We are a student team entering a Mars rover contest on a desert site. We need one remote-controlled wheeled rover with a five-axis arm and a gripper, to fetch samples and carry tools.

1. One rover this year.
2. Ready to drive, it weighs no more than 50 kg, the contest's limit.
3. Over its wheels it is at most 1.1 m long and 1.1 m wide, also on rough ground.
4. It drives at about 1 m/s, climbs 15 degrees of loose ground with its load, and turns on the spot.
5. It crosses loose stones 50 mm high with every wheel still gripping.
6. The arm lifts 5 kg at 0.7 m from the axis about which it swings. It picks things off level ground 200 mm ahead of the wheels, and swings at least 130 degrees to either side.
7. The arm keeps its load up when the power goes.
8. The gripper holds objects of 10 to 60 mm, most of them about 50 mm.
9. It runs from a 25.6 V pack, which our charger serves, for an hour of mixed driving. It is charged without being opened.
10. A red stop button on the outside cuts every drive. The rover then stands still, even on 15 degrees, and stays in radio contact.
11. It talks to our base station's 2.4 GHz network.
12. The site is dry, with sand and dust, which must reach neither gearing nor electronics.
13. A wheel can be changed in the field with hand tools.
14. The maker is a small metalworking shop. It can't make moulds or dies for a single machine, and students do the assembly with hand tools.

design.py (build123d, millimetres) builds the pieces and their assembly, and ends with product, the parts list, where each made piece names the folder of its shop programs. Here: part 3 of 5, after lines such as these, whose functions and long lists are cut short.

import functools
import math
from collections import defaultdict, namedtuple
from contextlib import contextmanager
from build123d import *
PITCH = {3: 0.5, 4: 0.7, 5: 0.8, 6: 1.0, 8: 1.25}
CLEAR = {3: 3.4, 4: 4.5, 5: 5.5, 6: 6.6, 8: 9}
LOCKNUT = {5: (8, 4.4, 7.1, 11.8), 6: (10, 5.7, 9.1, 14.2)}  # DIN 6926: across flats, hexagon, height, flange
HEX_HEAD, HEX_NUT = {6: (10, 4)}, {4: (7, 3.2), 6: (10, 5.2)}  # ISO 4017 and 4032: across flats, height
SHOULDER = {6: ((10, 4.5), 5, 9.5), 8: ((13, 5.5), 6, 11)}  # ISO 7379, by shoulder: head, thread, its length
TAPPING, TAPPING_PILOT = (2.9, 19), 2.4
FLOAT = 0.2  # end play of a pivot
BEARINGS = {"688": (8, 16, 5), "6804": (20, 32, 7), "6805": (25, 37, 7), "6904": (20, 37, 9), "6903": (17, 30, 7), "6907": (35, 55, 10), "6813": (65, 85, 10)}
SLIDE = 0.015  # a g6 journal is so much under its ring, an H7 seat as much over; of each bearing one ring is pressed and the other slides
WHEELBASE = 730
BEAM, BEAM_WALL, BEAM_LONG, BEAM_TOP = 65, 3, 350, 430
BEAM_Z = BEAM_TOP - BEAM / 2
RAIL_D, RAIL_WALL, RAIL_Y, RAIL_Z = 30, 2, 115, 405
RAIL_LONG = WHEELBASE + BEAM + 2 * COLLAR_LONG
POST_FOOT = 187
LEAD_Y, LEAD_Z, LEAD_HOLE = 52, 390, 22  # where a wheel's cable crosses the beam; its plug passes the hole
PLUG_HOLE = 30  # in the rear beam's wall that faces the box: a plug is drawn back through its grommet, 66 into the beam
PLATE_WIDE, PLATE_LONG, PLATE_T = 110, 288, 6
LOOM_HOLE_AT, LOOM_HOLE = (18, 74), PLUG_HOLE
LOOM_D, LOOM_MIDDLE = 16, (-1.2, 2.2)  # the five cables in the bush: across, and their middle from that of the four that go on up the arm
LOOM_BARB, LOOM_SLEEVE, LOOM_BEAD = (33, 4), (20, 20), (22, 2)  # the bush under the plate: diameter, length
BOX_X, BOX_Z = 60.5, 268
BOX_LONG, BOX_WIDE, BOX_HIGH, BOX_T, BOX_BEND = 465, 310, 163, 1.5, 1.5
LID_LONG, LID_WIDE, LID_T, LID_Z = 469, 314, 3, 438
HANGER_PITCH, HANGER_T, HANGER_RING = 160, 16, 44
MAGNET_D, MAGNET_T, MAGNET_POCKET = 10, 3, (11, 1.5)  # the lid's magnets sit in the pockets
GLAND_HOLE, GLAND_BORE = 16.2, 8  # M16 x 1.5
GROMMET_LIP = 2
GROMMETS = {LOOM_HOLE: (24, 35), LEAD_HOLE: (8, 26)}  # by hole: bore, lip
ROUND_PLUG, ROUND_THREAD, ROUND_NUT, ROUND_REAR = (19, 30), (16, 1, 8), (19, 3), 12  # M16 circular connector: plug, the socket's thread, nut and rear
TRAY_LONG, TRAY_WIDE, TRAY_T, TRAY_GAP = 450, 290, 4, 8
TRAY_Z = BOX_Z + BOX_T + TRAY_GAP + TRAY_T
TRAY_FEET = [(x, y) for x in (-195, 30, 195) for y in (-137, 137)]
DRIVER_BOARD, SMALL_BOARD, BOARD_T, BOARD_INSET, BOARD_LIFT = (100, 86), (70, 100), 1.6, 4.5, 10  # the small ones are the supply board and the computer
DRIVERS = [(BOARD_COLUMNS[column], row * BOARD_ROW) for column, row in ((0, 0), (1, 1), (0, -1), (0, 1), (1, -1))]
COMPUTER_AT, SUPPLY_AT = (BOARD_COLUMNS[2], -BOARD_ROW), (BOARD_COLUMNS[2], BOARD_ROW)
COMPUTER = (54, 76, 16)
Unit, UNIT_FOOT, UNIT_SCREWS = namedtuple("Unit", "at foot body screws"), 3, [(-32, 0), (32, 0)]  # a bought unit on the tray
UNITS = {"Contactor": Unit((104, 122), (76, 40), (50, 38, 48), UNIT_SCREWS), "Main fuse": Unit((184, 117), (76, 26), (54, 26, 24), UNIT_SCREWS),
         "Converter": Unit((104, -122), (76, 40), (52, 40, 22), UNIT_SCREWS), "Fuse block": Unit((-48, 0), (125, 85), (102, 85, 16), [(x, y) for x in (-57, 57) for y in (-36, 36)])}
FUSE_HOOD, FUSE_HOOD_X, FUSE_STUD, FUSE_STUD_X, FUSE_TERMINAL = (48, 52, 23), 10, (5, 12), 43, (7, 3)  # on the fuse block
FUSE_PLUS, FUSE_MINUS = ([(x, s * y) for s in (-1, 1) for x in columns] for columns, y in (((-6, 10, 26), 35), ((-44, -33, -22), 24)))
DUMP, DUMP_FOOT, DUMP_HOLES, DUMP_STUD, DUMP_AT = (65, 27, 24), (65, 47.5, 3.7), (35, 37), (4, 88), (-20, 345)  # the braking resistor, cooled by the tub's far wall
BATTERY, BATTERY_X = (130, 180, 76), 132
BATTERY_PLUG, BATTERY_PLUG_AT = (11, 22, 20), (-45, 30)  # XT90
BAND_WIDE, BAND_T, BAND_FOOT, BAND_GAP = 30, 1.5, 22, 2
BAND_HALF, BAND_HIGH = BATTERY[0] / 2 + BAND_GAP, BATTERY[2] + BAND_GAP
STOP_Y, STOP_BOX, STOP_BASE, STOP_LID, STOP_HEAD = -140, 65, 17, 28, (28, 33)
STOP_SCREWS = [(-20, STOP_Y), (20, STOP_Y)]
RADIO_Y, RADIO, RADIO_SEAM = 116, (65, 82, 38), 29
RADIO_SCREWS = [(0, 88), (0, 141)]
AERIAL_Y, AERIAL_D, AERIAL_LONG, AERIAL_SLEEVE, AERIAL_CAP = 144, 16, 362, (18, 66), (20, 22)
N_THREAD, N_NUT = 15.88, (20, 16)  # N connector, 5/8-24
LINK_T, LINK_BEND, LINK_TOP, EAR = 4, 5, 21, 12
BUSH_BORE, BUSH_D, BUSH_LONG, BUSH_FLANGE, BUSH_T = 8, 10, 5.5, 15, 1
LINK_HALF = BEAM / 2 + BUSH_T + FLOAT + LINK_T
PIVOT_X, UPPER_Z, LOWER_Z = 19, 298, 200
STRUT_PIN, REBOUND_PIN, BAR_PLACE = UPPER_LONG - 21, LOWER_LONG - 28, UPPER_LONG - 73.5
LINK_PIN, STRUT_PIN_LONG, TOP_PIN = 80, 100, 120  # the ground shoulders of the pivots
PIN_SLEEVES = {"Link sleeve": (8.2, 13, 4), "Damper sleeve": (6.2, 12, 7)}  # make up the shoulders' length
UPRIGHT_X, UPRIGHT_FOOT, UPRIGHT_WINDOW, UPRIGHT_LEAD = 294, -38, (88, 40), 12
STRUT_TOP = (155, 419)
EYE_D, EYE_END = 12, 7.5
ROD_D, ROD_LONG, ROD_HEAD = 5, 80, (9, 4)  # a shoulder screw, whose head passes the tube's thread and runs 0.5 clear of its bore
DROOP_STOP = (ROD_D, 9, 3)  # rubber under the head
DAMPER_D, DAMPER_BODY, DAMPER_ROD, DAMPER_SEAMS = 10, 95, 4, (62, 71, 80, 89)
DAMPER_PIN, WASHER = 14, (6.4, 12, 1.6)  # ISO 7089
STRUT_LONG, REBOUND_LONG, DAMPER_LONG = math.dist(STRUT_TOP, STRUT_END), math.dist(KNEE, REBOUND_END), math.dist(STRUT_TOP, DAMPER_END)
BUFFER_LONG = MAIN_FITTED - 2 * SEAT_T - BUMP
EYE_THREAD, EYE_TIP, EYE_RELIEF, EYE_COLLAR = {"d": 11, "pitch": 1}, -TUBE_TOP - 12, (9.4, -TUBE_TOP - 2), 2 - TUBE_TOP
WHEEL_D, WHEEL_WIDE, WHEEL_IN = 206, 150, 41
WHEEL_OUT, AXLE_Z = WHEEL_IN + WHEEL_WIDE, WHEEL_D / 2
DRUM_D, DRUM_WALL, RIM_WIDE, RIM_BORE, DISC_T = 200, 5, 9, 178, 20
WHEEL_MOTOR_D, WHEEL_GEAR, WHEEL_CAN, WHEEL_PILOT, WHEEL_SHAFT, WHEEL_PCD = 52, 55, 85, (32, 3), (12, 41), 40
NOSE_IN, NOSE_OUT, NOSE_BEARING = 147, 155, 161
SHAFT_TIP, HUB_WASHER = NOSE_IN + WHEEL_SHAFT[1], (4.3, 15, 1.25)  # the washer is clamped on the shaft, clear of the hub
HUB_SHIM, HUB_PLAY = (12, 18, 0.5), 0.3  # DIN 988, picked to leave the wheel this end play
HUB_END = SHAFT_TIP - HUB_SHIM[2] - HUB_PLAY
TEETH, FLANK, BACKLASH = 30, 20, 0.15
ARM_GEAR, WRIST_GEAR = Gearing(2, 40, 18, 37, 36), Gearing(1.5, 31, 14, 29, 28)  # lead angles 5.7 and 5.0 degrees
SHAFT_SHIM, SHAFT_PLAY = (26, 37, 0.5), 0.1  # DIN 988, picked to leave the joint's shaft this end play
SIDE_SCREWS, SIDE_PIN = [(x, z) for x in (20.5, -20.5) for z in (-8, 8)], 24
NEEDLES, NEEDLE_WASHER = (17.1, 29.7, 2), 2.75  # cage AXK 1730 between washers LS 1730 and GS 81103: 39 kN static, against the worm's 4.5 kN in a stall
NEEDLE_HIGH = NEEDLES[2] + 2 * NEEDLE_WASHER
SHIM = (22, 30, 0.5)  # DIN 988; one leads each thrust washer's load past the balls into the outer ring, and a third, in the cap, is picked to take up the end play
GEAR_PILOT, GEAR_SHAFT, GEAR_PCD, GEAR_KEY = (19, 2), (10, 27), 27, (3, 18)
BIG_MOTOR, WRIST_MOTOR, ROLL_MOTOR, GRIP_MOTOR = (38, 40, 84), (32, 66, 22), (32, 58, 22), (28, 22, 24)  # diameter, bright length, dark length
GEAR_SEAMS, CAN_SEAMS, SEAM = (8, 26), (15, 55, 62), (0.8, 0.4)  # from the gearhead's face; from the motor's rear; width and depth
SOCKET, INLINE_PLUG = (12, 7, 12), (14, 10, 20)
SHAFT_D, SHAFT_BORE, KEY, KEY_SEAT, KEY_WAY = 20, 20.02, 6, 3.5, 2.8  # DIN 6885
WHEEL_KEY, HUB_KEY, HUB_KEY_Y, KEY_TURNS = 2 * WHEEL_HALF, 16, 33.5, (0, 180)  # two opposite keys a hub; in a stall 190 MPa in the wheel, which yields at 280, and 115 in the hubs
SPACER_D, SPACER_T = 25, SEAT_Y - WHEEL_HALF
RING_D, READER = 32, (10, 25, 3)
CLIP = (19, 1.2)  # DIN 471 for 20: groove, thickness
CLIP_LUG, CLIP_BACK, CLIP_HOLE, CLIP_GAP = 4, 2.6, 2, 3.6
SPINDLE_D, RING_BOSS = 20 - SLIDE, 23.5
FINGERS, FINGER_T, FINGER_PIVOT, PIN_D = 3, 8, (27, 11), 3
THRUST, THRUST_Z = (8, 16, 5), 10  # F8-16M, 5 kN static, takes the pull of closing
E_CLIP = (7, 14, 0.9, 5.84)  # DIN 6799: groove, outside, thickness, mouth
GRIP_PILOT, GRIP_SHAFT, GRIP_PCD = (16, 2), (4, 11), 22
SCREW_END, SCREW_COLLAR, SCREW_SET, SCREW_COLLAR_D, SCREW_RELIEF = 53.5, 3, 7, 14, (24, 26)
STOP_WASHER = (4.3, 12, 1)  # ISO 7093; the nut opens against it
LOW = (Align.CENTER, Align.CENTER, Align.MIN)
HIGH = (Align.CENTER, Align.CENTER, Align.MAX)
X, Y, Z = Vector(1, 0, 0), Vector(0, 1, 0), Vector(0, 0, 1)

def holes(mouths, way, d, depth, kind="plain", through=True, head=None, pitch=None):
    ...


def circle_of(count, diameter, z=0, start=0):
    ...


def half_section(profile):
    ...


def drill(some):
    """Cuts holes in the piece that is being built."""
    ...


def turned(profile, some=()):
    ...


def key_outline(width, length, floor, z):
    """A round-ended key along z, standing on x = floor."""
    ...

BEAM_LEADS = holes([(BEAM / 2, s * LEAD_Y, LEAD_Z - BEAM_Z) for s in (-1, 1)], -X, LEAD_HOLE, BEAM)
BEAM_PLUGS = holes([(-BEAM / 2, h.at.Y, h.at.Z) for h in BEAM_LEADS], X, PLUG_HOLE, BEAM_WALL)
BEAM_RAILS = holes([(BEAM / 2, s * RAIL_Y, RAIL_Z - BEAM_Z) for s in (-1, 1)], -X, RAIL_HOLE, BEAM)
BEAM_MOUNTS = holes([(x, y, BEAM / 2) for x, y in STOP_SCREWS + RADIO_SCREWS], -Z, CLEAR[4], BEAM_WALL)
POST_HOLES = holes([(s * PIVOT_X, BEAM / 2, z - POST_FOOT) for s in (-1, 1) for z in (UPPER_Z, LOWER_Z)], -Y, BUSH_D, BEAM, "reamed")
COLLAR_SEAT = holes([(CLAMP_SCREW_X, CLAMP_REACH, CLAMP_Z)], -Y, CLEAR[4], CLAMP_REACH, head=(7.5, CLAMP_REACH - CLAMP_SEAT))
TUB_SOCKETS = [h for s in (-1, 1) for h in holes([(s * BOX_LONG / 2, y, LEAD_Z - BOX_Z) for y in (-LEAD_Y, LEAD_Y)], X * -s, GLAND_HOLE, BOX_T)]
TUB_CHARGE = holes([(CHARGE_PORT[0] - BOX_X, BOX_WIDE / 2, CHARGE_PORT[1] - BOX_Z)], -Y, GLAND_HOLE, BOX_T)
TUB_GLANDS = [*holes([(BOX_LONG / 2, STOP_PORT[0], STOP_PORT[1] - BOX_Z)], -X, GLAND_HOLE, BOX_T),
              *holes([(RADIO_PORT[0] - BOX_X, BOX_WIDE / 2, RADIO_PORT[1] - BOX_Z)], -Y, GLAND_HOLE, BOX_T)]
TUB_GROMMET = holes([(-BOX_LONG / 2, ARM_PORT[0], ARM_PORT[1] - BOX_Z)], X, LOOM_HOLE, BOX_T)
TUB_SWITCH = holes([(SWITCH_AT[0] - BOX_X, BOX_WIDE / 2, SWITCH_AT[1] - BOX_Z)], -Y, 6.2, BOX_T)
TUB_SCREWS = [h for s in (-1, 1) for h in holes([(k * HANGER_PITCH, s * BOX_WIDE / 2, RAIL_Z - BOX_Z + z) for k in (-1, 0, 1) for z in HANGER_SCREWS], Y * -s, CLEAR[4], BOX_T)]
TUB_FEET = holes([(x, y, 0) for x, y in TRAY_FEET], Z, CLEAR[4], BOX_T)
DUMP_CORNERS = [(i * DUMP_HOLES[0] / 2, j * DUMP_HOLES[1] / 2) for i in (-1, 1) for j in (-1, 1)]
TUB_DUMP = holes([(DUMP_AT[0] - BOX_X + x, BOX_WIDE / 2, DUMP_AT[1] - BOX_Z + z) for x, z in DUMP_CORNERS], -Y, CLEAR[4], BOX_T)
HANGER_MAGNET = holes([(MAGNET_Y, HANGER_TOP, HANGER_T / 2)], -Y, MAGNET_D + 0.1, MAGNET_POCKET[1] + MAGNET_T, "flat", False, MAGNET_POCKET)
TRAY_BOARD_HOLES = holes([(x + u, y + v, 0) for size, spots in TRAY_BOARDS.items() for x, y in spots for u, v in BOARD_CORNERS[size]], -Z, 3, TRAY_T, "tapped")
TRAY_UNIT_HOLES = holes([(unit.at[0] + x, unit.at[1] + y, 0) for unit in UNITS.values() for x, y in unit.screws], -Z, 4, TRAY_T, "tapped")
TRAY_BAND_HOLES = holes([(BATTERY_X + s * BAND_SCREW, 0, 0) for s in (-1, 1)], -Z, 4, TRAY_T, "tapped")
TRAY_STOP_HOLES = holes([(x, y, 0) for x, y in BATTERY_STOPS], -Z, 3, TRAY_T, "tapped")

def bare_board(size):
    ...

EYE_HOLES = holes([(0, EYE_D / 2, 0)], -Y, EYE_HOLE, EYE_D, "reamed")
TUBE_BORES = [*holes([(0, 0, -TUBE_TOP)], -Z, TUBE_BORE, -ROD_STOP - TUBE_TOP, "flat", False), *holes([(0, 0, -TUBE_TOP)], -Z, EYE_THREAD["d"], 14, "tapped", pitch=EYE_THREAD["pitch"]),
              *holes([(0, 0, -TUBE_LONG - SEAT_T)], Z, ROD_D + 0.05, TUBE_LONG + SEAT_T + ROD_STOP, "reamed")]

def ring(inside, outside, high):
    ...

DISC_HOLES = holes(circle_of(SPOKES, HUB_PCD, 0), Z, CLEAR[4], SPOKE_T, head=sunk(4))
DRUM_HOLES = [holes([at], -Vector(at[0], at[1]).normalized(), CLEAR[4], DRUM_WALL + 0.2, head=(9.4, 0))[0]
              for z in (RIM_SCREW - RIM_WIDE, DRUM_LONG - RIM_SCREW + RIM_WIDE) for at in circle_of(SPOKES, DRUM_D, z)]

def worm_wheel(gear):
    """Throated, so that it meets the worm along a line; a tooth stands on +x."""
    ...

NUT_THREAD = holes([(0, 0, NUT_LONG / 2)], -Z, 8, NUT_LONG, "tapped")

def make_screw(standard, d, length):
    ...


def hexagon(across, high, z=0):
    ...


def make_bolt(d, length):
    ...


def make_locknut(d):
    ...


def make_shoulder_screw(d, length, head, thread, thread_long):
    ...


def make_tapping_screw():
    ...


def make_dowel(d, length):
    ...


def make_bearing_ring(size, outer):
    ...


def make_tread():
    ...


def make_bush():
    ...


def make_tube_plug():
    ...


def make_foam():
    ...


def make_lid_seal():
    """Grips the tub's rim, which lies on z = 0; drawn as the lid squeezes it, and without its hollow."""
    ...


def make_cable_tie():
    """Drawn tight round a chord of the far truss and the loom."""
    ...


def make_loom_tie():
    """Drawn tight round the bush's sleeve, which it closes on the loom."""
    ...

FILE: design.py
def make_key(length, round_end):
    with BuildPart() as key:
        with BuildSketch(Plane((SHAFT_D / 2 - KEY_SEAT, 0, 0), x_dir=Z, z_dir=X)):
            SlotOverall(length, KEY)
            Rectangle(length / 2 if round_end else length, KEY, align=(Align.MIN if round_end else Align.CENTER, Align.CENTER))
        extrude(amount=KEY)
    return key.part


def make_e_clip():
    groove, outside, thick, mouth = E_CLIP
    with BuildPart() as clip:
        with BuildSketch():
            Circle(outside / 2)
            Circle(groove / 2, mode=Mode.SUBTRACT)
            Rectangle(outside, mouth, align=(Align.MIN, Align.CENTER), mode=Mode.SUBTRACT)
        extrude(amount=thick)
    return clip.part


def make_circlip():
    inner, across = CLIP[0] / 2, (CLIP_GAP + CLIP_LUG) / 2
    with BuildPart() as clip:
        with BuildSketch() as flat:
            with Locations((0, 0.2 * CLIP_BACK)):
                Circle(inner + 0.8 * CLIP_BACK)  # off centre: the ring thins towards its lugs
            with Locations((-across, -0.6 * inner), (across, -0.6 * inner)):
                Rectangle(CLIP_LUG, inner + CLIP_LUG, align=(Align.CENTER, Align.MAX))
            Circle(inner + CLIP_LUG, mode=Mode.INTERSECT)
            Circle(inner, mode=Mode.SUBTRACT)
            Rectangle(CLIP_GAP, inner + 2 * CLIP_LUG, align=(Align.CENTER, Align.MAX), mode=Mode.SUBTRACT)
            fillet(flat.vertices(), 0.15 * CLIP_BACK)
            down = math.sqrt((inner + CLIP_LUG - CLIP_HOLE) ** 2 - across**2)
            with Locations((-across, -down), (across, -down)):
                Circle(CLIP_HOLE / 2, mode=Mode.SUBTRACT)  # for the pliers
        extrude(amount=CLIP[1])
    return clip.part


def seams(d, heights):
    """The rows of a profile for the seams of a round housing, from the lowest up."""
    wide, deep = SEAM
    return [row for z in sorted(heights) for row in ((d, z - wide), (d - 2 * deep, z - wide), (d - 2 * deep, z), (d, z))]


def make_gearhead(d, length, pilot, shaft, mounts):
    """Its face lies on z = 0; the motor follows toward -z."""
    return turned([(0, -length), (d, -length), *seams(d, [-z for z in GEAR_SEAMS if z < length]), (d, 0, 0.5), (pilot[0], 0), (pilot[0], pilot[1], 0.3), (shaft + 0.1, pilot[1]),
                   (shaft + 0.1, -4.97), (shaft + 4.1, -4.97), (shaft + 4.1, -8.03), (0, -8.03)], mounts)


def side_socket(size):
    """The middle of the front face of the socket on a motor's side."""
    d, bright, dark = size
    return Vector(0, 0.5 - d / 2 - SOCKET[1] / 2, 1 + SOCKET[2] - bright - dark)


def make_motor_can(size, rear_hole):
    """The dark rear of a gearmotor with its encoder; its socket is on its side, or its socket or lead in rear_hole: (x, diameter)."""
    d, bright, dark = size
    end = -bright - dark
    with BuildPart() as can:
        revolve(half_section([(0, end), (d - 1, end, 0.8), *seams(d - 1, [end + z for z in CAN_SEAMS if z < dark]), (d - 1, -bright), (0, -bright)]), Axis.Z)
        if rear_hole:
            drill(holes([(rear_hole[0], 0, end)], Z, rear_hole[1], 3, "flat", False))
        else:
            with Locations(side_socket(size) + Y):
                Box(SOCKET[0], SOCKET[1] + 2, SOCKET[2], align=HIGH)
    return can.part


def make_inline_plug():
    """A plug and socket, mated in the run of a cable."""
    wide, thick, long = INLINE_PLUG
    with BuildPart() as plug:
        Box(wide, thick, long / 2, align=HIGH)
        Box(wide - 1.5, thick - 2, long / 2, align=LOW)
        Cylinder(thick / 2 - 1.75, long, mode=Mode.SUBTRACT)
    return plug.part


def make_motor_shaft(d, length, key=None, end_hole=()):
    with BuildPart() as shaft:
        revolve(half_section([(0, -8), (d + 4, -8), (d + 4, -5), (d, -5), (d, length, 0.3), (0, length)]), Axis.Z)
        if key:
            extrude(key_outline(key[0], key[1], d / 2 - 0.6 * key[0], length - 2 - key[1] / 2), key[0], dir=X)
        else:
            with Locations((d / 2 - 0.5, 0, 2.5)):
                Box(d, d, length, align=(Align.MIN, Align.CENTER, Align.MIN), mode=Mode.SUBTRACT)
        drill(end_hole)
    return shaft.part


def make_encoder_ring():
    return turned([(SHAFT_D + 0.05, 0), (RING_BOSS, 0), (RING_BOSS, 0.5), (RING_D, 0.5), (RING_D, SPACER_T), (SHAFT_D + 0.05, SPACER_T)])


def make_encoder_reader():
    with BuildPart() as reader:
        with Locations((RING_D / 2 + 0.5, 0, 0)):
            Box(*READER, align=(Align.MIN, Align.CENTER, Align.MIN))
        drill(holes([(x, z, READER[2]) for x, z in SIDE_SCREWS[:2]], -Z, 4.3, READER[2]))
    return reader.part


def damper_end(rows):
    return turned([(0, EYE_END), (EYE_D, EYE_END, 1.5), (EYE_D, -EYE_END - 1, 1), *rows], EYE_HOLES)


def make_damper_body():
    return damper_end([(DAMPER_D, -EYE_END - 1.01), *seams(DAMPER_D, [-z for z in DAMPER_SEAMS])[::-1], (DAMPER_D, -DAMPER_BODY, 1), (DAMPER_ROD + 0.1, -DAMPER_BODY),
                       (DAMPER_ROD + 0.1, -20), (0, -20)])


def make_damper_rod():
    tip = DAMPER_BODY - DAMPER_LONG - 30
    return damper_end([(DAMPER_ROD, -EYE_END - 1), (DAMPER_ROD, tip), (0, tip)])


def make_gland():
    with BuildPart() as gland:
        revolve(half_section([(0, -8), (16, -8), (16, 0), (15, 0), (15, 6), (19, 6), (19, 18), (13, 22), (0, 22)]), Axis.Z)
        add(hexagon(19, 4))
        Cylinder(GLAND_BORE / 2, 60, mode=Mode.SUBTRACT)
    return gland.part


def make_round_socket():
    """Put through the tub's wall from within; z = 0 is the wall's outer face."""
    d, _, long = ROUND_THREAD
    return turned([(0, -ROUND_REAR), (14, -ROUND_REAR, 1), (14, -BOX_T - 2), (ROUND_PLUG[0], -BOX_T - 2), (ROUND_PLUG[0], -BOX_T), (d, -BOX_T), (d, long, 0.5), (0, long)])


def make_round_plug():
    (d, long), start = ROUND_PLUG, ROUND_NUT[1] + 0.5
    thread, _, floor = ROUND_THREAD
    return turned([(thread, start), (d, start, 0.5), (d, start + 9, 0.5), (d - 3, start + 9), (d - 3, start + long - 8), (11, start + long), (7, start + long), (7, start + long - 6),
                   (0, start + long - 6), (0, floor), (thread, floor)])

def make_loom_bush():
    """Closed round the loom and pushed into the arm plate from above, until its barb springs out. The sleeve grips the loom, which bends over the flared mouth."""
    mouth, flange = GROMMETS[LOOM_HOLE]  # the shank is oversize and squeezed by its hole; drawn at the hole's size and without its slit
    (barb, cone), (sleeve, long), (bead, rim) = LOOM_BARB, LOOM_SLEEVE, LOOM_BEAD
    lip, end = -PLATE_T - GROMMET_LIP, -PLATE_T - long
    return turned([(mouth, GROMMET_LIP, 0.6), (flange, GROMMET_LIP, 0.8), (flange, 0), (LOOM_HOLE, 0), (LOOM_HOLE, -PLATE_T), (barb, -PLATE_T), (LOOM_HOLE, lip), (sleeve, lip - cone),
                   (sleeve, end + rim), (bead, end + rim), (bead, end, 0.8), (LOOM_D, end, 0.6), (LOOM_D, lip)])


def make_grommet(hole, wall):
    inside, outside = GROMMETS[hole]
    with BuildPart() as grommet:  # a split one is drawn closed
        with Locations((0, 0, GROMMET_LIP / 2), (0, 0, -wall - GROMMET_LIP / 2)):
            Cylinder(outside / 2, GROMMET_LIP)
        fillet(grommet.edges().filter_by(GeomType.CIRCLE), 0.4 * GROMMET_LIP)
        Cylinder(hole / 2, wall, align=HIGH)
        Cylinder(inside / 2, 20, mode=Mode.SUBTRACT)
        fillet(grommet.edges().filter_by(GeomType.CIRCLE).filter_by(lambda e: abs(e.radius - inside / 2) < 0.01), 0.2 * GROMMET_LIP)
    return grommet.part


def make_main_switch():
    with BuildPart() as switch:
        with Locations((0, 0, -BOX_T)):
            Box(13, 8, 12, align=HIGH)
        revolve(half_section([(0, -BOX_T), (6, -BOX_T), (6, 7), (2.7, 7), (3.3, 16, 1), (0, 16)]), Axis.Z)
    return switch.part


def make_panel_nut(across, high, d):
    with BuildPart() as nut:
        add(hexagon(across, high))
        Cylinder(d / 2, high, align=LOW, mode=Mode.SUBTRACT)
    return nut.part


def make_standoff():
    with BuildPart() as standoff:
        add(hexagon(5.5, BOARD_LIFT))
        Cylinder(1.5, 6, align=HIGH)
        drill(holes([(0, 0, BOARD_LIFT)], -Z, 3, 6, "flat", False))
    return standoff.part


def case_of(size, radius, some=(), top=0):
    """A plain bought enclosure, standing on z = 0."""
    with BuildPart() as case:
        with BuildSketch():
            RectangleRounded(size[0], size[1], radius)
        extrude(amount=size[2])
        if top:
            fillet(case.edges().group_by(Axis.Z)[-1], top)
        drill(some)
    return case.part


def make_battery():
    with BuildPart() as battery:
        add(case_of(BATTERY, 4))
        with Locations((*BATTERY_PLUG_AT, BATTERY[2])):
            add(case_of(BATTERY_PLUG, 2))
    return battery.part


def make_footed_unit(name):
    with BuildPart() as unit:
        add(case_of((*UNITS[name].foot, UNIT_FOOT), 3, holes([(x, y, UNIT_FOOT) for x, y in UNITS[name].screws], -Z, CLEAR[4], UNIT_FOOT)))
        add(case_of(UNITS[name].body, 3))
    return unit.part


def make_fuse_block():
    """The fuses lie under a hood between their screw terminals; the minus bus has a terminal for each, and both buses a stud."""
    deck = UNITS["Fuse block"].body[2]
    with BuildPart() as block:
        add(make_footed_unit("Fuse block"))
        add(Pos(FUSE_HOOD_X, 0, deck) * case_of(FUSE_HOOD, 3, top=2))
        for spots, (d, high) in ((FUSE_PLUS + FUSE_MINUS, FUSE_TERMINAL), ([(-FUSE_STUD_X, 0), (FUSE_STUD_X, 0)], FUSE_STUD)):
            with Locations(*[(x, y, deck) for x, y in spots]):
                Cylinder(d / 2, high, align=LOW)
    return block.part


def make_braking_resistor():
    with BuildPart() as resistor:
        add(case_of(DUMP_FOOT, 1, holes([(x, y, DUMP_FOOT[2]) for x, y in DUMP_CORNERS], -Z, CLEAR[4], DUMP_FOOT[2])))
        add(case_of(DUMP, 1))  # without its fins
        with Locations((0, 0, DUMP[2] / 2)):
            Cylinder(DUMP_STUD[0] / 2, DUMP_STUD[1], rotation=(0, 90, 0))
    return resistor.part


def make_computer():
    with BuildPart() as computer:
        add(bare_board(SMALL_BOARD))
        with Locations((0, 0, BOARD_T)):
            Box(*COMPUTER, align=LOW)
    return computer.part


STOP_MOUNTS = holes([(x, y - STOP_Y, 0) for x, y in STOP_SCREWS], Z, 4, 8, "tapped", False)
RADIO_MOUNTS = holes([(x, y - RADIO_Y, 0) for x, y in RADIO_SCREWS], Z, 4, 8, "tapped", False)
WHEEL_MOUNTS = holes(circle_of(4, WHEEL_PCD, 0, 45), -Z, 5, 10, "tapped", False)
GEAR_MOUNTS = holes(circle_of(4, GEAR_PCD, 0, 45), -Z, 3, 7, "tapped", False)
GRIP_MOUNTS = holes(circle_of(FINGERS, GRIP_PCD, 0, 180 / FINGERS), -Z, 3, 6, "tapped", False)
WHEEL_SHAFT_HOLE = holes([(0, 0, WHEEL_SHAFT[1])], -Z, 4, 12, "tapped", False)


def make_stop_head():
    d, high = STOP_HEAD
    return turned([(0, 0), (d - 4, 0), (d - 4, 4), (d, 4), (d, high, 2), (0, high)])


def make_radio():
    with BuildPart() as radio:
        add(case_of(RADIO, 3, RADIO_MOUNTS, 1.5))
        with BuildSketch(Plane.XY.offset(RADIO_SEAM)):
            Rectangle(RADIO[0] + 2, RADIO[1] + 2)
            RectangleRounded(RADIO[0] - 2 * SEAM[1], RADIO[1] - 2 * SEAM[1], 3 - SEAM[1], mode=Mode.SUBTRACT)
        extrude(amount=SEAM[0], mode=Mode.SUBTRACT)
        with Locations((0, AERIAL_Y - RADIO_Y, RADIO[2])):
            Cylinder(N_THREAD / 2, 10, align=LOW)
    return radio.part


def make_aerial_nut():
    d, high = N_NUT
    return turned([(N_THREAD, 0), (d, 0, 1), (d, high, 2), (0, high), (0, 10), (N_THREAD, 10)])


def make_aerial_rod():
    d, high = AERIAL_SLEEVE
    return turned([(0, 0), (d, 0, 1), (d, high), (AERIAL_D, high + 2), (AERIAL_D, AERIAL_LONG - 5), (0, AERIAL_LONG - 5)])


def make_aerial_cap():
    d, high = AERIAL_CAP
    return turned([(AERIAL_D, -high), (d, -high), (d, 0, 2), (0, 0), (0, -5), (AERIAL_D, -5)])


# ---------------------------------------------------------------- parts list
pieces, makers, places = {}, {}, defaultdict(list)
bodies, joins, joints, loops, couples, stops, springs, drives, cables = defaultdict(list, frame=[]), [], [], [], [], [], [], [], []
order = [[]]
AL, AL_SHEET, AL_STRONG = "aluminium 6061-T6", "aluminium 5052-H32", "aluminium 7075-T6"


def made(material, finish, *names, **more):
    for name in names:
        folder = name.lower().replace(" ", "_")
        pieces[name], makers[name] = {"folder": folder, "material": material, "finish": finish, **more}, globals()["make_" + folder]


def bought(name, sold_as, maker, material=None, finish=None, grams=None, **more):
    given = {"material": material, "finish": finish, "grams": grams}
    pieces[name], makers[name] = {"bought": sold_as, **{k: v for k, v in given.items() if v}, **more}, maker
    return name


def thread(male, d, pitch, z0, z1):
    return {"male": male, "d": d, "pitch": pitch, "from": [0, 0, z0], "to": [0, 0, z1]}


def tapped(some):
    return [{"male": False, "d": h.d, "pitch": h.pitch, "from": list(h.at), "to": list(h.at + h.way * h.depth)} for h in some]


def screw(kind, d, length):
    standard = {"Cap": "ISO4762", "Button": "ISO7380", "Countersunk": "ISO10642", "Set": "ISO4026"}[kind]
    return bought(f"{kind} screw M{d}x{length}", f"{standard} M{d}x{length}", lambda: make_screw(standard, d, length), finish="zinc steel")


def bolt(d, length):
    return bought(f"Bolt M{d}x{length}", f"ISO4017 M{d}x{length}", lambda: make_bolt(d, length), finish="zinc steel")


def plain_nut(d):
    return bought(f"Nut M{d}", f"ISO4032 M{d}", lambda: make_panel_nut(*HEX_NUT[d], d), finish="zinc steel")


def locknut(d):
    return bought(f"Locknut M{d}", f"flanged locknut DIN 6926 M{d}", lambda: make_locknut(d), "steel", "zinc steel", round(0.016 * d**3, 1), threads=[thread(False, d, PITCH[d], 0, LOCKNUT[d][2])])


def shoulder_screw(d, length):
    head, size, long = SHOULDER[d]
    return bought(f"Shoulder screw {d}x{length}", f"ground shoulder screw {d} x {length}, M{size}, 12.9", lambda: make_shoulder_screw(d - SLIDE, length, head, size, long), "alloy steel", "steel",
                  round(0.0062 * d**2 * (length + 18)), threads=[thread(True, size, PITCH[size], -length, -length - long)])


def dowel(d, length):
    return bought(f"Dowel pin {d}x{length}", f"ISO2338 {d}x{length}", lambda: make_dowel(d, length))


def key(length):
    round_end = length == WHEEL_KEY
    return bought(f"Key {KEY}x{KEY}x{length}", f"feather key {KEY} x {KEY} x {length}, DIN 6885 form {'AB' if round_end else 'B'}", lambda: make_key(length, round_end), "steel C45", "bright steel",
                  round(0.28 * length, 1))


def gearmotor(name, sold_as, size, pilot, shaft, shaft_key, mounts, grams, end_hole=(), rear_hole=None):
    d, bright, _ = size
    bought(f"{name} gearhead", sold_as, lambda: make_gearhead(d, bright, pilot, shaft[0], mounts), "steel", "bright steel", grams[0], threads=tapped(mounts))
    bought(f"{name} motor", sold_as, lambda: make_motor_can(size, rear_hole), "steel", "black paint", grams[1])
    bought(f"{name} motor shaft", sold_as, lambda: make_motor_shaft(*shaft, shaft_key, end_hole), "steel C45", "steel", grams[2], **({"threads": tapped(end_hole)} if end_hole else {}))


def parts_list():
    made(AL, "aluminium", "Front beam", "Rear beam", "Post", "Rail", "Collar", "Arm plate", "Rail saddle", "Damper bar", "Strut foot", "Rebound foot", "Rebound head", "Beam spacer",
         "Motor tube", "Outer disc", "Inner disc", "Gear case", "Worm cap", "Motor adapter", "End cap", "Cross block", "Elbow cheek", "Roll block", "Roll plate", "Pillar", "Palm", "Finger",
         "Wrist case", "Hub cap", "Wrist strap")
    made(AL, "aluminium", "Strut eye", threads=[thread(True, *EYE_THREAD.values(), EYE_RELIEF[1], EYE_TIP)])
    made(AL, "aluminium", "Strut tube", threads=tapped(TUBE_BORES[1:2]))
    made(AL, "black anodised aluminium", "Base housing", "Hanger")
    made(AL_SHEET, "aluminium", "Tray", "Battery strap", "Upper link", "Lower link", "Upright")
    made(AL_SHEET, "white paint", "Tub")
    made(AL_STRONG, "aluminium", "Wheel hub", "Link hub", "Turntable", "Lower truss", "Upper truss", "Forearm plate", "Roll spindle")
    made("alloy steel 42CrMo4", "steel", "Joint shaft")  # tempered, as sold
    made("stainless steel 303", "stainless steel", "Shaft spacer")
    made("stainless steel 303", "stainless steel", "Grip screw", threads=[thread(True, 8, PITCH[8], SCREW_RELIEF[1], SCREW_END)])
    made("stainless steel 304", "stainless steel", "Finger link")
    made("spring steel", "steel", "Main spring", "Rebound spring")
    made("steel C45", "steel", "Worm", "Wrist worm")
    made("PETG", "grey plastic", "Gear cover", "Wrist cover")
    made("acrylic", "clear", "Case pane")
    made("brass C360", "brass", "Grip nut", threads=tapped(NUT_THREAD))
    made("ABS", "white plastic", "Lid")
    made("PVC", "#8c2a1c plastic", "Drum")
    made("rubber NR", "black rubber", "Pad")
    made("FR4", "green", "Driver board", "Supply board")
    for name, gear, grams in (("Worm wheel", ARM_GEAR, 340), ("Wrist wheel", WRIST_GEAR, 170)):  # greased
        bought(name, f"throated worm wheel, module {gear.module}, {TEETH} teeth, centres {gear.centres}, single start, right hand, CuAl10Ni, bore {SHAFT_D} H7 with two keyways",
               functools.partial(worm_wheel, gear), "aluminium bronze", "bronze", grams)
    gearmotor("Wheel", "planetary gear motor 52 mm, 24 V 120 W, 43:1, 110 rpm, 8 N m, encoder, flying lead", (WHEEL_MOTOR_D, WHEEL_GEAR, WHEEL_CAN), WHEEL_PILOT, WHEEL_SHAFT, (4, 16), WHEEL_MOUNTS,
              (620, 700, 45), WHEEL_SHAFT_HOLE, (UPRIGHT_LEAD, WHEEL_CABLE + 0.5))
    gearmotor("Arm", "planetary gear motor 38 mm, 24 V 90 W, 120:1, 60 rpm, 9 N m, encoder", BIG_MOTOR, GEAR_PILOT, GEAR_SHAFT, GEAR_KEY, GEAR_MOUNTS, (230, 390, 23))
    gearmotor("Wrist", "planetary gear motor 32 mm, 24 V 60 W, 66:1, 110 rpm, 3.6 N m, encoder", WRIST_MOTOR, GEAR_PILOT, GEAR_SHAFT, GEAR_KEY, GEAR_MOUNTS, (330, 40, 23), rear_hole=(0, SOCKET[0]))
    gearmotor("Roll", "planetary gear motor 32 mm, 24 V 10 W, 530:1, 10 rpm, 4 N m, encoder", ROLL_MOTOR, GEAR_PILOT, GEAR_SHAFT, GEAR_KEY, GEAR_MOUNTS, (260, 40, 23))
    gearmotor("Grip", "planetary gear motor 28 mm, 24 V 8 W, 80:1, 75 rpm, 0.7 N m, encoder", GRIP_MOTOR, GRIP_PILOT, GRIP_SHAFT, None, GRIP_MOUNTS, (70, 60, 2))
    bought("Tread", "fine-ribbed rubber matting 3 mm, sold by the metre: a strip of 132 x 640", make_tread, "rubber", "#4f483e rubber", 250)
    bought("Bush", "flanged plain bush 8 x 10 x 5.5, flange 15, plastic", make_bush, "filled pa6 with solid lubricant", "dark grey plastic", 0.4)
    bought("Tube plug", "ribbed end plug for tube 30 x 2", make_tube_plug, "hdpe", "grey plastic", 2.6)
    for name, size, grams in (("Shim", SHIM, 1.3), ("Shaft shim", SHAFT_SHIM, 2.1), ("Hub shim", HUB_SHIM, 0.6)):
        bought(name, "shim ring {} x {} x {}, steel, DIN 988".format(*size), functools.partial(ring, *size), "steel", "bright steel", grams)
    needles = "needle thrust bearing AXK 1730 with washers LS 1730 and GS 81103, 17 x 30 x 7.5"
    bought("Needle bearing shaft washer", needles, lambda: ring(*NEEDLES[:2], NEEDLE_HIGH - NEEDLE_WASHER), "bearing steel", "ground steel", 15)  # with the needles in their cage
    bought("Needle bearing housing washer", needles, lambda: ring(18, 30, NEEDLE_WASHER), "bearing steel", "ground steel", 9)
    for name, size in PIN_SLEEVES.items():
        bought(name, "nylon spacer sleeve {} x {} x {}".format(*size), functools.partial(ring, *size), "pa6", "white plastic", 0.5)
    thrust = "thrust ball bearing F8-16M, {} x {} x {}".format(*THRUST)
    bought("Thrust bearing shaft washer", thrust, lambda: ring(THRUST[0], THRUST[1] - 0.2, THRUST[2] - 1.5), "bearing steel", "ground steel", 2.6)  # with the balls in their cage
    bought("Thrust bearing housing washer", thrust, lambda: ring(THRUST[0] + 0.2, THRUST[1], 1.5), "bearing steel", "ground steel", 1.4)
    bought("E-clip", f"DIN6799 {E_CLIP[0]}", make_e_clip)
    bought("Stop washer", "large washer 4.3 x 12 x 1, ISO 7093", lambda: ring(*STOP_WASHER), "steel", "zinc steel", 0.8)
    bought("Tapping screw", "TAPPING {}x{}".format(*TAPPING), make_tapping_screw, finish="zinc steel")
    bought("Washer M6", "ISO7089 M6", lambda: ring(*WASHER))
    bought("Battery pad", "self-adhesive EPDM foam tape 30 x 3, 120 long", make_foam, "foam", "black rubber", 1.5)
    bought("Lid seal", "rubber edge seal with soft bulb on top, for 1.5 mm sheet, 7.5 wide, 9 high above the edge, sold by the metre: 1.55 m", make_lid_seal, "rubber", "black rubber", 110)
    for name, maker in (("Cable tie", make_cable_tie), ("Loom tie", make_loom_tie)):
        bought(name, "nylon cable tie 3.6 x 100, trimmed", maker, "pa6", "black plastic", 0.4, flexible=True)
    bought("Strut rod", "shoulder screw 5 x 80, M4, 12.9", lambda: make_shoulder_screw(ROD_D, ROD_LONG, ROD_HEAD, 4, 8), "alloy steel", "steel", 15,
           threads=[thread(True, 4, PITCH[4], -ROD_LONG, -ROD_LONG - 8)])
    bought("Damper screw", "ground shoulder screw 6 x 14, M5, 12.9", lambda: make_shoulder_screw(6, DAMPER_PIN, (10, 4.5), 5, 9.5), "alloy steel", "steel", 6,
           threads=[thread(True, 5, PITCH[5], -DAMPER_PIN, -DAMPER_PIN - 9.5)])
    bought("Bump stop", "rubber hose 5 x 13, cut 18 long", lambda: ring(ROD_D, 13, BUFFER_LONG), "rubber", "black rubber", 2)
    bought("Droop stop", "rubber hose {} x {}, cut {} long".format(*DROOP_STOP), lambda: ring(*DROOP_STOP), "rubber", "black rubber", 0.2)
    bought("Damper body", "oil damper 10 / 4, stroke 50, with eyes", make_damper_body, "steel", "white paint", 38)
    bought("Damper rod", "oil damper 10 / 4, stroke 50, with eyes", make_damper_rod, "steel", "chrome", 18)
    encoder = "magnetic encoder ring and reader 32, bore 20, absolute 13 bit, 5 V"
    bought("Encoder ring", encoder, make_encoder_ring, "stainless steel", "black", 6)
    bought("Encoder reader", encoder, make_encoder_reader, "pbt", "black plastic", 3)
    bought("Circlip", "shaft circlip DIN 471 20 x 1.2, groove 19 x 1.3", make_circlip, "spring steel", "blackened steel", 1.3)
    bought("Magnet", f"MAGNET {MAGNET_D}x{MAGNET_T}", lambda: turned([(0, 0), (MAGNET_D, 0, 0.15), (MAGNET_D, MAGNET_T, 0.15), (0, MAGNET_T)]))
    gland = "nylon cable gland M16 x 1.5 for cables of 4 to 8 mm"
    bought("Gland", gland, make_gland, "pa6", "black plastic", 6, threads=[thread(True, 16, 1.5, 0, -8)])
    bought("Gland nut", "locknut M16 x 1.5, nylon", lambda: make_panel_nut(22, 5, 16), "pa6", "black plastic", 1.5, threads=[thread(False, 16, 1.5, 0, 5)])
    for name, kind, hole, wall, grams in (("Grommet", "", LOOM_HOLE, BOX_T, 2.8), ("Plug grommet", "", PLUG_HOLE, BEAM_WALL, 3.2), ("Cable bush", "split ", LEAD_HOLE, BEAM_WALL, 3.8),
                                          ("Upright bush", "split ", LEAD_HOLE, LINK_T, 4.2)):
        bought(name, f"{kind}rubber grommet for a {hole} mm hole, {hole} x {GROMMETS[hole][0]}, {wall} mm panel", functools.partial(make_grommet, hole, wall), "rubber", "black rubber", grams, flexible=True)
    bought("Loom bush", f"split push-in rubber cable bush {LOOM_HOLE} x {LOOM_D} with strain-relief sleeve, {PLATE_T} mm panel", make_loom_bush, "rubber", "black rubber", 8.5)
    d, pitch, long = ROUND_THREAD
    for name, poles in (("Wheel socket", "6 poles, 2 of them 15 A"), ("Charge socket", "2 poles, 10 A")):
        bought(name, f"keyed circular panel socket M16, {poles}", make_round_socket, "pa6", "black plastic", 6, threads=[thread(True, d, pitch, -BOX_T, long)])
    bought("Socket nut", "thin nut M16 x 1, 19 across flats", lambda: make_panel_nut(*ROUND_NUT, d), "brass", "nickel", 2.8, threads=[thread(False, d, pitch, 0, ROUND_NUT[1])])
    bought("Wheel plug", "keyed circular cable plug M16, 6 poles, 2 of them 15 A", make_round_plug, "pa6", "green plastic", 9, threads=[thread(False, d, pitch, ROUND_NUT[1] + 0.5, long)])
    bought("Main switch", "toggle switch, 30 V 4 A, bush M6 x 0.75", make_main_switch, "brass", "nickel", 5, threads=[thread(True, 6, 0.75, -BOX_T, 7)])
    bought("Switch nut", "thin nut M6 x 0.75, 8 across flats", lambda: make_panel_nut(8, 2, 6), "brass", "nickel", 0.5, threads=[thread(False, 6, 0.75, 0, 2)])
    bought("Inline plug", "keyed wire-to-wire plug and socket, 8 poles, 8 A", make_inline_plug, "pa6", "green plastic", 4)
    bought("Tray spacer", "spacer sleeve M4 x 8, nylon", lambda: ring(4.3, 8, TRAY_GAP), "pa6", "white plastic", 0.3)
    bought("Standoff", "brass standoff M3, 10 high, with a stud of 6", make_standoff, "brass", "brass", 2.2,
           threads=[thread(True, 3, 0.5, 0, -6), thread(False, 3, 0.5, BOARD_LIFT, BOARD_LIFT - 6)])
    bought("Hub washer", "fender washer 4.3 x 15 x 1.25", lambda: ring(*HUB_WASHER), "steel", "zinc steel", 1.4)
    bought("Battery", "LiFePO4 battery 25.6 V 9.6 Ah, 80 A, with protection board, thermistor and XT90 plug", make_battery, "abs", "blue plastic", 2600)
    bought("Contactor", "DC contactor 100 A, coil 24 V 2 W, with diode", lambda: make_footed_unit("Contactor"), "pbt", "black plastic", 190)
    bought("Main fuse", "bolt-down MIDI fuse 70 A, 32 V, in its covered holder", lambda: make_footed_unit("Main fuse"), "pbt", "black plastic", 45)
    bought("Fuse block", "six-way blade fuse block with minus bus and cover, 125 x 85 x 39, 32 V 100 A, with fuses of 25, 25, 15, 10, 7.5 and 2 A", make_fuse_block, "pbt", "grey plastic", 250)
    bought("Braking resistor", "wirewound resistor in aluminium housing, 2.2 ohm 100 W", make_braking_resistor, "aluminium", "aluminium", 115)
    bought("Converter", "DC converter 18-36 V to 5 V 5 A and 24 V 1 A for the radio", lambda: make_footed_unit("Converter"), "aluminium", "aluminium", 110)
    bought("Computer", "single-board computer 5 V 10 W with CAN, Ethernet, inertial sensor and satellite receiver", make_computer, "FR4", "green", 120)
    stop = "emergency stop station 65 x 65, 28 mm head, 1 NC, 24 V 3 A"
    bought("Stop base", stop, lambda: case_of((STOP_BOX, STOP_BOX, STOP_BASE), 4, STOP_MOUNTS), "abs", "black plastic", 55, threads=tapped(STOP_MOUNTS))
    bought("Stop lid", stop, lambda: case_of((STOP_BOX, STOP_BOX, STOP_LID), 4, top=3.5), "abs", "yellow plastic", 50)
    bought("Stop button", stop, make_stop_head, "pa6", "red plastic", 20)
    socket = {**thread(True, N_THREAD, 1.058, 0, 0), "from": [0, AERIAL_Y - RADIO_Y, RADIO[2]], "to": [0, AERIAL_Y - RADIO_Y, RADIO[2] + 10]}
    bought("Radio", "outdoor radio 2.4 GHz, 24 V 6 W over Ethernet, N socket", make_radio, "asa", "#e4dcd4 plastic", 210, threads=[*tapped(RADIO_MOUNTS), socket])
    aerial = "omnidirectional antenna 2.4 GHz 8 dBi, N plug"
    bought("Antenna plug", aerial, make_aerial_nut, "brass", "black", 30, threads=[thread(False, N_THREAD, 1.058, 0, 10)])
    bought("Antenna rod", aerial, make_aerial_rod, "glass fibre", "white plastic", 110)
    bought("Antenna cap", aerial, make_aerial_cap, "pvc", "black plastic", 4)


# ---------------------------------------------------------------- placing the copies, in the order of assembly
def point(frame, at=(0, 0, 0)):
    return [round(v, 4) for v in (frame * Pos(at)).position]


def heading(frame, way=Z):
    return [round(v, 6) for v in (frame * Pos(way)).position - frame.position]


def facing(frame, at, way, x=None):
    """A place at a point of frame, with its z along way."""
    return frame * Plane(Vector(at), x_dir=x, z_dir=way).location


def mouths(frame, some, lift=0):
    """The places of the screws in some holes, lifted by what lies under their heads."""
    return [facing(frame, h.at + h.way * ((h.head[1] if h.head else 0) - lift), -h.way) for h in some]


def copy_of(piece, body, place):
    places[piece].append(place)
    bodies[body].append(f"{piece}-{len(places[piece])}")
    return bodies[body][-1]


def step(names, way, travel=40, **more):
    order[-1].append({"put": list(names), "from": way, "travel": travel, **more} if order[-1] else {"put": list(names)})


def put(piece, body, place, way=Z, travel=40, **more):
    """Adds a copy, which comes from way, in its own axes."""
    name = copy_of(piece, body, place)
    step([name], heading(place, way), travel, **more)
    return name


def put_all(piece, body, some, way=Z, travel=40):
    names, by_way = [], defaultdict(list)
    for place in some:
        names.append(copy_of(piece, body, place))
        by_way[tuple(heading(place, way))].append(names[-1])
    for direction, together in by_way.items():
        step(together, list(direction), travel)
    return names


@contextmanager
def aside(name, way, travel):
    """What is put inside is built on the bench, and then comes from way as one."""
    order.append([])
    yield
    steps = order.pop()
    first = not any("put" in s for s in order[-1])
    order[-1] += [{"group": name, "steps": steps}, {"put": ["@" + name]} if first else {"put": ["@" + name], "from": way, "travel": travel}]


def bearing(size, place, inner_body, outer_body, way=Z, travel=40):
    inside, outside, wide = BEARINGS[size]
    listed = size in ("688", "6804", "6805", "6903")
    sold_as = f"BEARING {size}" if listed else f"ball bearing {size}-2RS, {inside} x {outside} x {wide}"
    rings = []
    for part, body, share in (("inner", inner_body, 0.4), ("outer", outer_body, 0.6)):
        grams = share * 0.0043 * (outside**2 - inside**2) * wide
        extra = () if listed else ("bearing steel", "ground steel", round(grams))
        rings.append(copy_of(bought(f"Bearing {size} {part} ring", sold_as, functools.partial(make_bearing_ring, size, part == "outer"), *extra), body, place))
    step(rings, heading(place, way), travel)
    return rings


def motor(name, place, body, shaft_body, spin=0, way=-Z, travel=40):
    parts = [copy_of(f"{name} gearhead", body, place), copy_of(f"{name} motor", body, place), copy_of(f"{name} motor shaft", shaft_body, place * Rot(0, 0, spin))]
    step(parts, heading(place, way), travel)
    return parts[0], parts[2]


def joint(name, kind, on, moves, place, axis=Z, **more):
    joints.append({"name": name, "type": kind, "on": on, "moves": moves, "at": point(place), "axis": heading(place, axis), **more})


def loop(first, second, place, axis):
    loops.append({"between": [first, second], "at": point(place), "axis": heading(place, axis)})


def pivot_bolt(body, frame, at, d, length, near, sleeve=None):
    """A shoulder screw along y, its head at -near. All bushes and eyes run on the ground shoulder; the nut is tight against its end, which leaves the pivot its end play."""
    far = length - near
    put(shoulder_screw(d, length), body, facing(frame, (at[0], -near, at[1]), -Y), travel=length + 20)
    if sleeve:
        put(sleeve, body, facing(frame, (at[0], far - FLOAT - PIN_SLEEVES[sleeve][2], at[1]), Y))
    put(locknut(SHOULDER[d][1]), body, facing(frame, (at[0], far, at[1]), Y))


def link_pivot(body, leg, at):
    pivot_bolt(body, leg, at, BUSH_BORE, LINK_PIN, LINK_HALF + FLOAT, "Link sleeve")


# Rated and peak N m, degrees a second. The current limits hold the gearmotors to 7 and 2.8 N m. Through a worm of 30:1 that gives the rated torque even in spent grease (friction 0.18),
# the peak up to a friction of 0.1, and in fresh grease (0.05) no more than the stall that the parts are sized for
ARM_RATING, WRIST_RATING = (70, 90, 12), (26, 36, 22)
WORLD = Location()
BOX_PLACE, TRAY_PLACE = Pos(BOX_X, 0, BOX_Z), Pos(BOX_X, 0, TRAY_Z)
DUMP_PLACE = facing(WORLD, (DUMP_AT[0], BOX_WIDE / 2 - BOX_T, DUMP_AT[1]), -Y, X)
BEAMS = {"front": Pos(-WHEELBASE / 2, 0, BEAM_Z), "rear": Pos(WHEELBASE / 2, 0, BEAM_Z)}


def build_box():
    put("Tub", "frame", BOX_PLACE)
    put_all("Tray spacer", "frame", [BOX_PLACE * Pos(x, y, BOX_T) for x, y in TRAY_FEET], travel=180)
    with aside("tray", [0, 0, 1], 180):
        put("Tray", "frame", TRAY_PLACE)
        put_all("Standoff", "frame", mouths(TRAY_PLACE, TRAY_BOARD_HOLES + TRAY_STOP_HOLES))
        put_all("Driver board", "frame", [TRAY_PLACE * Pos(x, y, BOARD_LIFT) for x, y in DRIVERS])
        put("Supply board", "frame", TRAY_PLACE * Pos(*SUPPLY_AT, BOARD_LIFT))
        put("Computer", "frame", TRAY_PLACE * Pos(*COMPUTER_AT, BOARD_LIFT))
        put_all(screw("Button", 3, 6), "frame", mouths(TRAY_PLACE, TRAY_BOARD_HOLES, BOARD_LIFT + BOARD_T))
        for name, unit in UNITS.items():
            put(name, "frame", TRAY_PLACE * Pos(*unit.at))
        put_all(screw("Button", 4, 8), "frame", mouths(TRAY_PLACE, TRAY_UNIT_HOLES, UNIT_FOOT), travel=60)
        pack = TRAY_PLACE * Pos(BATTERY_X, 0)
        put("Battery", "frame", pack)
        with aside("battery strap", [0, 0, 1], 90):
            strap = put("Battery strap", "frame", pack)
            joins.append([put("Battery pad", "frame", pack * Pos(0, 0, BAND_HIGH), -Z, 90), strap, "glue"])
        put_all(screw("Button", 4, 6), "frame", mouths(TRAY_PLACE, TRAY_BAND_HOLES, BAND_T), travel=90)
    put_all(screw("Button", 4, 14), "frame", mouths(BOX_PLACE, TUB_FEET))
    put("Braking resistor", "frame", DUMP_PLACE)
    put_all(screw("Button", 4, 10), "frame", mouths(BOX_PLACE, TUB_DUMP))
    put_all(plain_nut(4), "frame", [DUMP_PLACE * Pos(x, y, DUMP_FOOT[2]) for x, y in DUMP_CORNERS], travel=30)
    put_all("Gland", "frame", mouths(BOX_PLACE, TUB_GLANDS))
    put_all("Gland nut", "frame", [facing(BOX_PLACE, h.at + h.way * BOX_T, h.way) for h in TUB_GLANDS], travel=12)
    put_all("Wheel socket", "frame", mouths(BOX_PLACE, TUB_SOCKETS), -Z, 15)
    put_all("Charge socket", "frame", mouths(BOX_PLACE, TUB_CHARGE), -Z, 15)
    put_all("Socket nut", "frame", mouths(BOX_PLACE, TUB_SOCKETS + TUB_CHARGE))
    put_all("Grommet", "frame", mouths(BOX_PLACE, TUB_GROMMET))
    put_all("Main switch", "frame", mouths(BOX_PLACE, TUB_SWITCH), -Z, 25)
    put_all("Switch nut", "frame", mouths(BOX_PLACE, TUB_SWITCH))
    hangers = [Pos(BOX_X + k * HANGER_PITCH, 0, RAIL_Z) * Rot(0, 0, turn) * facing(WORLD, (RAIL_Y, HANGER_T / 2, 0), -Y, X) for turn in (-90, 90) for k in (-1, 0, 1)]
    names = put_all("Hanger", "frame", hangers, Y, 90)
    put_all(screw("Button", 4, 12), "frame", mouths(BOX_PLACE, TUB_SCREWS))
    magnets = put_all("Magnet", "frame", [mouths(h, HANGER_MAGNET, -MAGNET_T)[0] for h in hangers])
    joins.extend([m, h, "glue"] for m, h in zip(magnets, names))
    joins.append([put("Lid seal", "frame", BOX_PLACE * Pos(0, 0, BOX_HIGH)), "Tub-1", "press"])
    return hangers, magnets


def build_beam(end):
    """Post and collars are welded on, TIG all round, the collars in line on a mandrel; returns the collars' names and places."""
    beam_copy = put(f"{end.title()} beam", "frame", BEAMS[end])
    post_place = Pos(BEAMS[end].position.X, 0, POST_FOOT) * Rot(0, 0, 90)
    post = put("Post", "frame", post_place, -Z)
    seats = [facing(BEAMS[end], (s * h.at.X, h.at.Y, h.at.Z), X * s, Y * s) for s in (-1, 1) for h in BEAM_RAILS]
    collars = put_all("Collar", "frame", seats)
    joins.extend([name, beam_copy, "weld"] for name in (post, *collars))
    bushes = put_all("Bush", "frame", [facing(post_place, (h.at.X, s * h.at.Y, h.at.Z), Y * s) for s in (-1, 1) for h in POST_HOLES])
    joins.extend([b, post, "press"] for b in bushes)
    return collars, seats

def build_body():
    with aside("box", None, 0):
        hangers, magnets = build_box()
    put_all("Rail", "frame", [Pos(0, s * RAIL_Y, RAIL_Z) for s in (-1, 1)], X, RAIL_LONG)
    put_all(screw("Set", 6, 8), "frame", [facing(h, (-RAIL_D / 2 - 8, 0, HANGER_T / 2), -X) for h in hangers], travel=12)
    return hangers, magnets


def build_stop_and_radio():
    stop, radio = Pos(WHEELBASE / 2, STOP_Y, BEAM_TOP), Pos(WHEELBASE / 2, RADIO_Y, BEAM_TOP)
    step([copy_of(piece, "frame", stop * Pos(0, 0, z)) for piece, z in (("Stop base", 0), ("Stop lid", STOP_BASE), ("Stop button", STOP_BASE + STOP_LID))], [0, 0, 1])
    put("Radio", "frame", radio)
    put_all(screw("Cap", 4, 10), "frame", [facing(BEAMS["rear"], h.at - Z * BEAM_WALL, -Z) for h in BEAM_MOUNTS], travel=80)
    aerial = Pos(WHEELBASE / 2, AERIAL_Y, BEAM_TOP + RADIO[2])
    step([copy_of(piece, "frame", aerial * Pos(0, 0, z)) for piece, z in (("Antenna plug", 0), ("Antenna rod", N_NUT[1]), ("Antenna cap", N_NUT[1] + AERIAL_LONG))], [0, 0, 1])


def build_end(end):
    """A beam with its two legs is built on the bench, slid onto the rails and clamped."""
    way = 1 if end == "rear" else -1
    with aside(f"{end} end", [way, 0, 0], 130):
        collars, seats = build_beam(end)
        if end == "rear":
            build_stop_and_radio()
            put_all("Plug grommet", "frame", mouths(BEAMS[end], BEAM_PLUGS), travel=6)
        legs = [build_leg(end, side) for side in ("left", "right")]
    put_all(screw("Cap", 4, 16), "frame", [mouths(seat, COLLAR_SEAT)[0] for seat in seats])
    joins.extend([collar, f"Rail-{k % 2 + 1}", "clamp"] for k, collar in enumerate(collars))
    put_all("Wheel plug", "frame", mouths(BOX_PLACE, [h for h in TUB_SOCKETS if h.at.X * way > 0]), travel=110 if end == "rear" else 15)
    put_all("Cable bush", "frame", [facing(BEAMS[end], (s * h.at.X, h.at.Y, h.at.Z), X * s) for s in ((1,) if end == "rear" else (-1, 1)) for h in BEAM_LEADS], travel=6)
    plugs = put_all("Tube plug", "frame", [facing(WORLD, (way * RAIL_LONG / 2, s * RAIL_Y, RAIL_Z), X * way) for s in (-1, 1)])
    joins.extend([plug, f"Rail-{k}", "press"] for k, plug in enumerate(plugs, 1))
    return legs


def build_lid(hangers, magnets):
    with aside("lid", [0, 0, 1], 8):
        lid = put("Lid", "frame", Pos(BOX_X, 0, LID_Z))
        catches = put_all("Magnet", "frame", [mouths(h, HANGER_MAGNET)[0] for h in hangers], -Z)
    joins.extend([c, lid, "glue"] for c in catches)
    joins.extend([c, m, "magnet"] for c, m in zip(catches, magnets))


def leg_angle(stretch):
    """How far the upper link has risen when the struts are longer by stretch."""
    a, b = math.dist((PIVOT_X, UPPER_Z), STRUT_TOP), STRUT_PIN
    between = lambda c: math.degrees(math.acos((a * a + b * b - c * c) / (2 * a * b)))
    return round(between(STRUT_LONG) - between(STRUT_LONG + stretch), 2)


def strut_ends(leg, top, end, y):
    """The places of a strut's two eyes, z pointing from end to top."""
    up = Vector(top[0] - end[0], 0, top[1] - end[1]).normalized()
    return [facing(leg, (x, y, z), up, Y.cross(up)) for x, z in (top, end)]


def build_wheel(name, axle, upright, spin):
    """The whole wheel slides onto the motor tube, and comes off again by its centre screw."""
    wheel, turned_axle = f"{name} wheel", axle * Rot(0, 0, spin)
    inner, outer, drum = turned_axle * Pos(0, 0, WHEEL_IN), turned_axle * Pos(0, 0, WHEEL_OUT) * Rot(180, 0, 180), turned_axle * Pos(0, 0, WHEEL_IN + RIM_WIDE) * Rot(0, 0, 180)
    with aside(wheel, heading(axle), 160):
        disc = put("Inner disc", wheel, inner * Rot(0, 0, 180))
        main = bearing("6813", inner, upright, wheel, -Z)
        shell = put("Drum", wheel, drum)
        with aside(f"{wheel} hub", heading(axle), 50):
            hub = put("Wheel hub", wheel, turned_axle)
            nose = bearing("6805", axle * Pos(0, 0, NOSE_BEARING), upright, wheel, -Z)
            put("Outer disc", wheel, outer, -Z)
            put_all(screw("Countersunk", 4, 14), wheel, mouths(outer, DISC_HOLES))
        put_all(screw("Countersunk", 4, 10), wheel, mouths(drum, DRUM_HOLES, -0.25), travel=15)
        tread = put("Tread", wheel, drum, in_place="wound")
    put("Hub shim", wheel, axle * Pos(0, 0, HUB_END))
    put("Hub washer", wheel, axle * Pos(0, 0, SHAFT_TIP))
    put(screw("Button", 4, 12), wheel, axle * Pos(0, 0, SHAFT_TIP + HUB_WASHER[2]))
    joins.extend([[nose[1], hub, "press"], [main[1], disc, "press"], [tread, shell, "glue"]])
    joint(wheel, "hinge", upright, wheel, axle, Z * (1 if heading(axle)[1] < 0 else -1))
    return tread
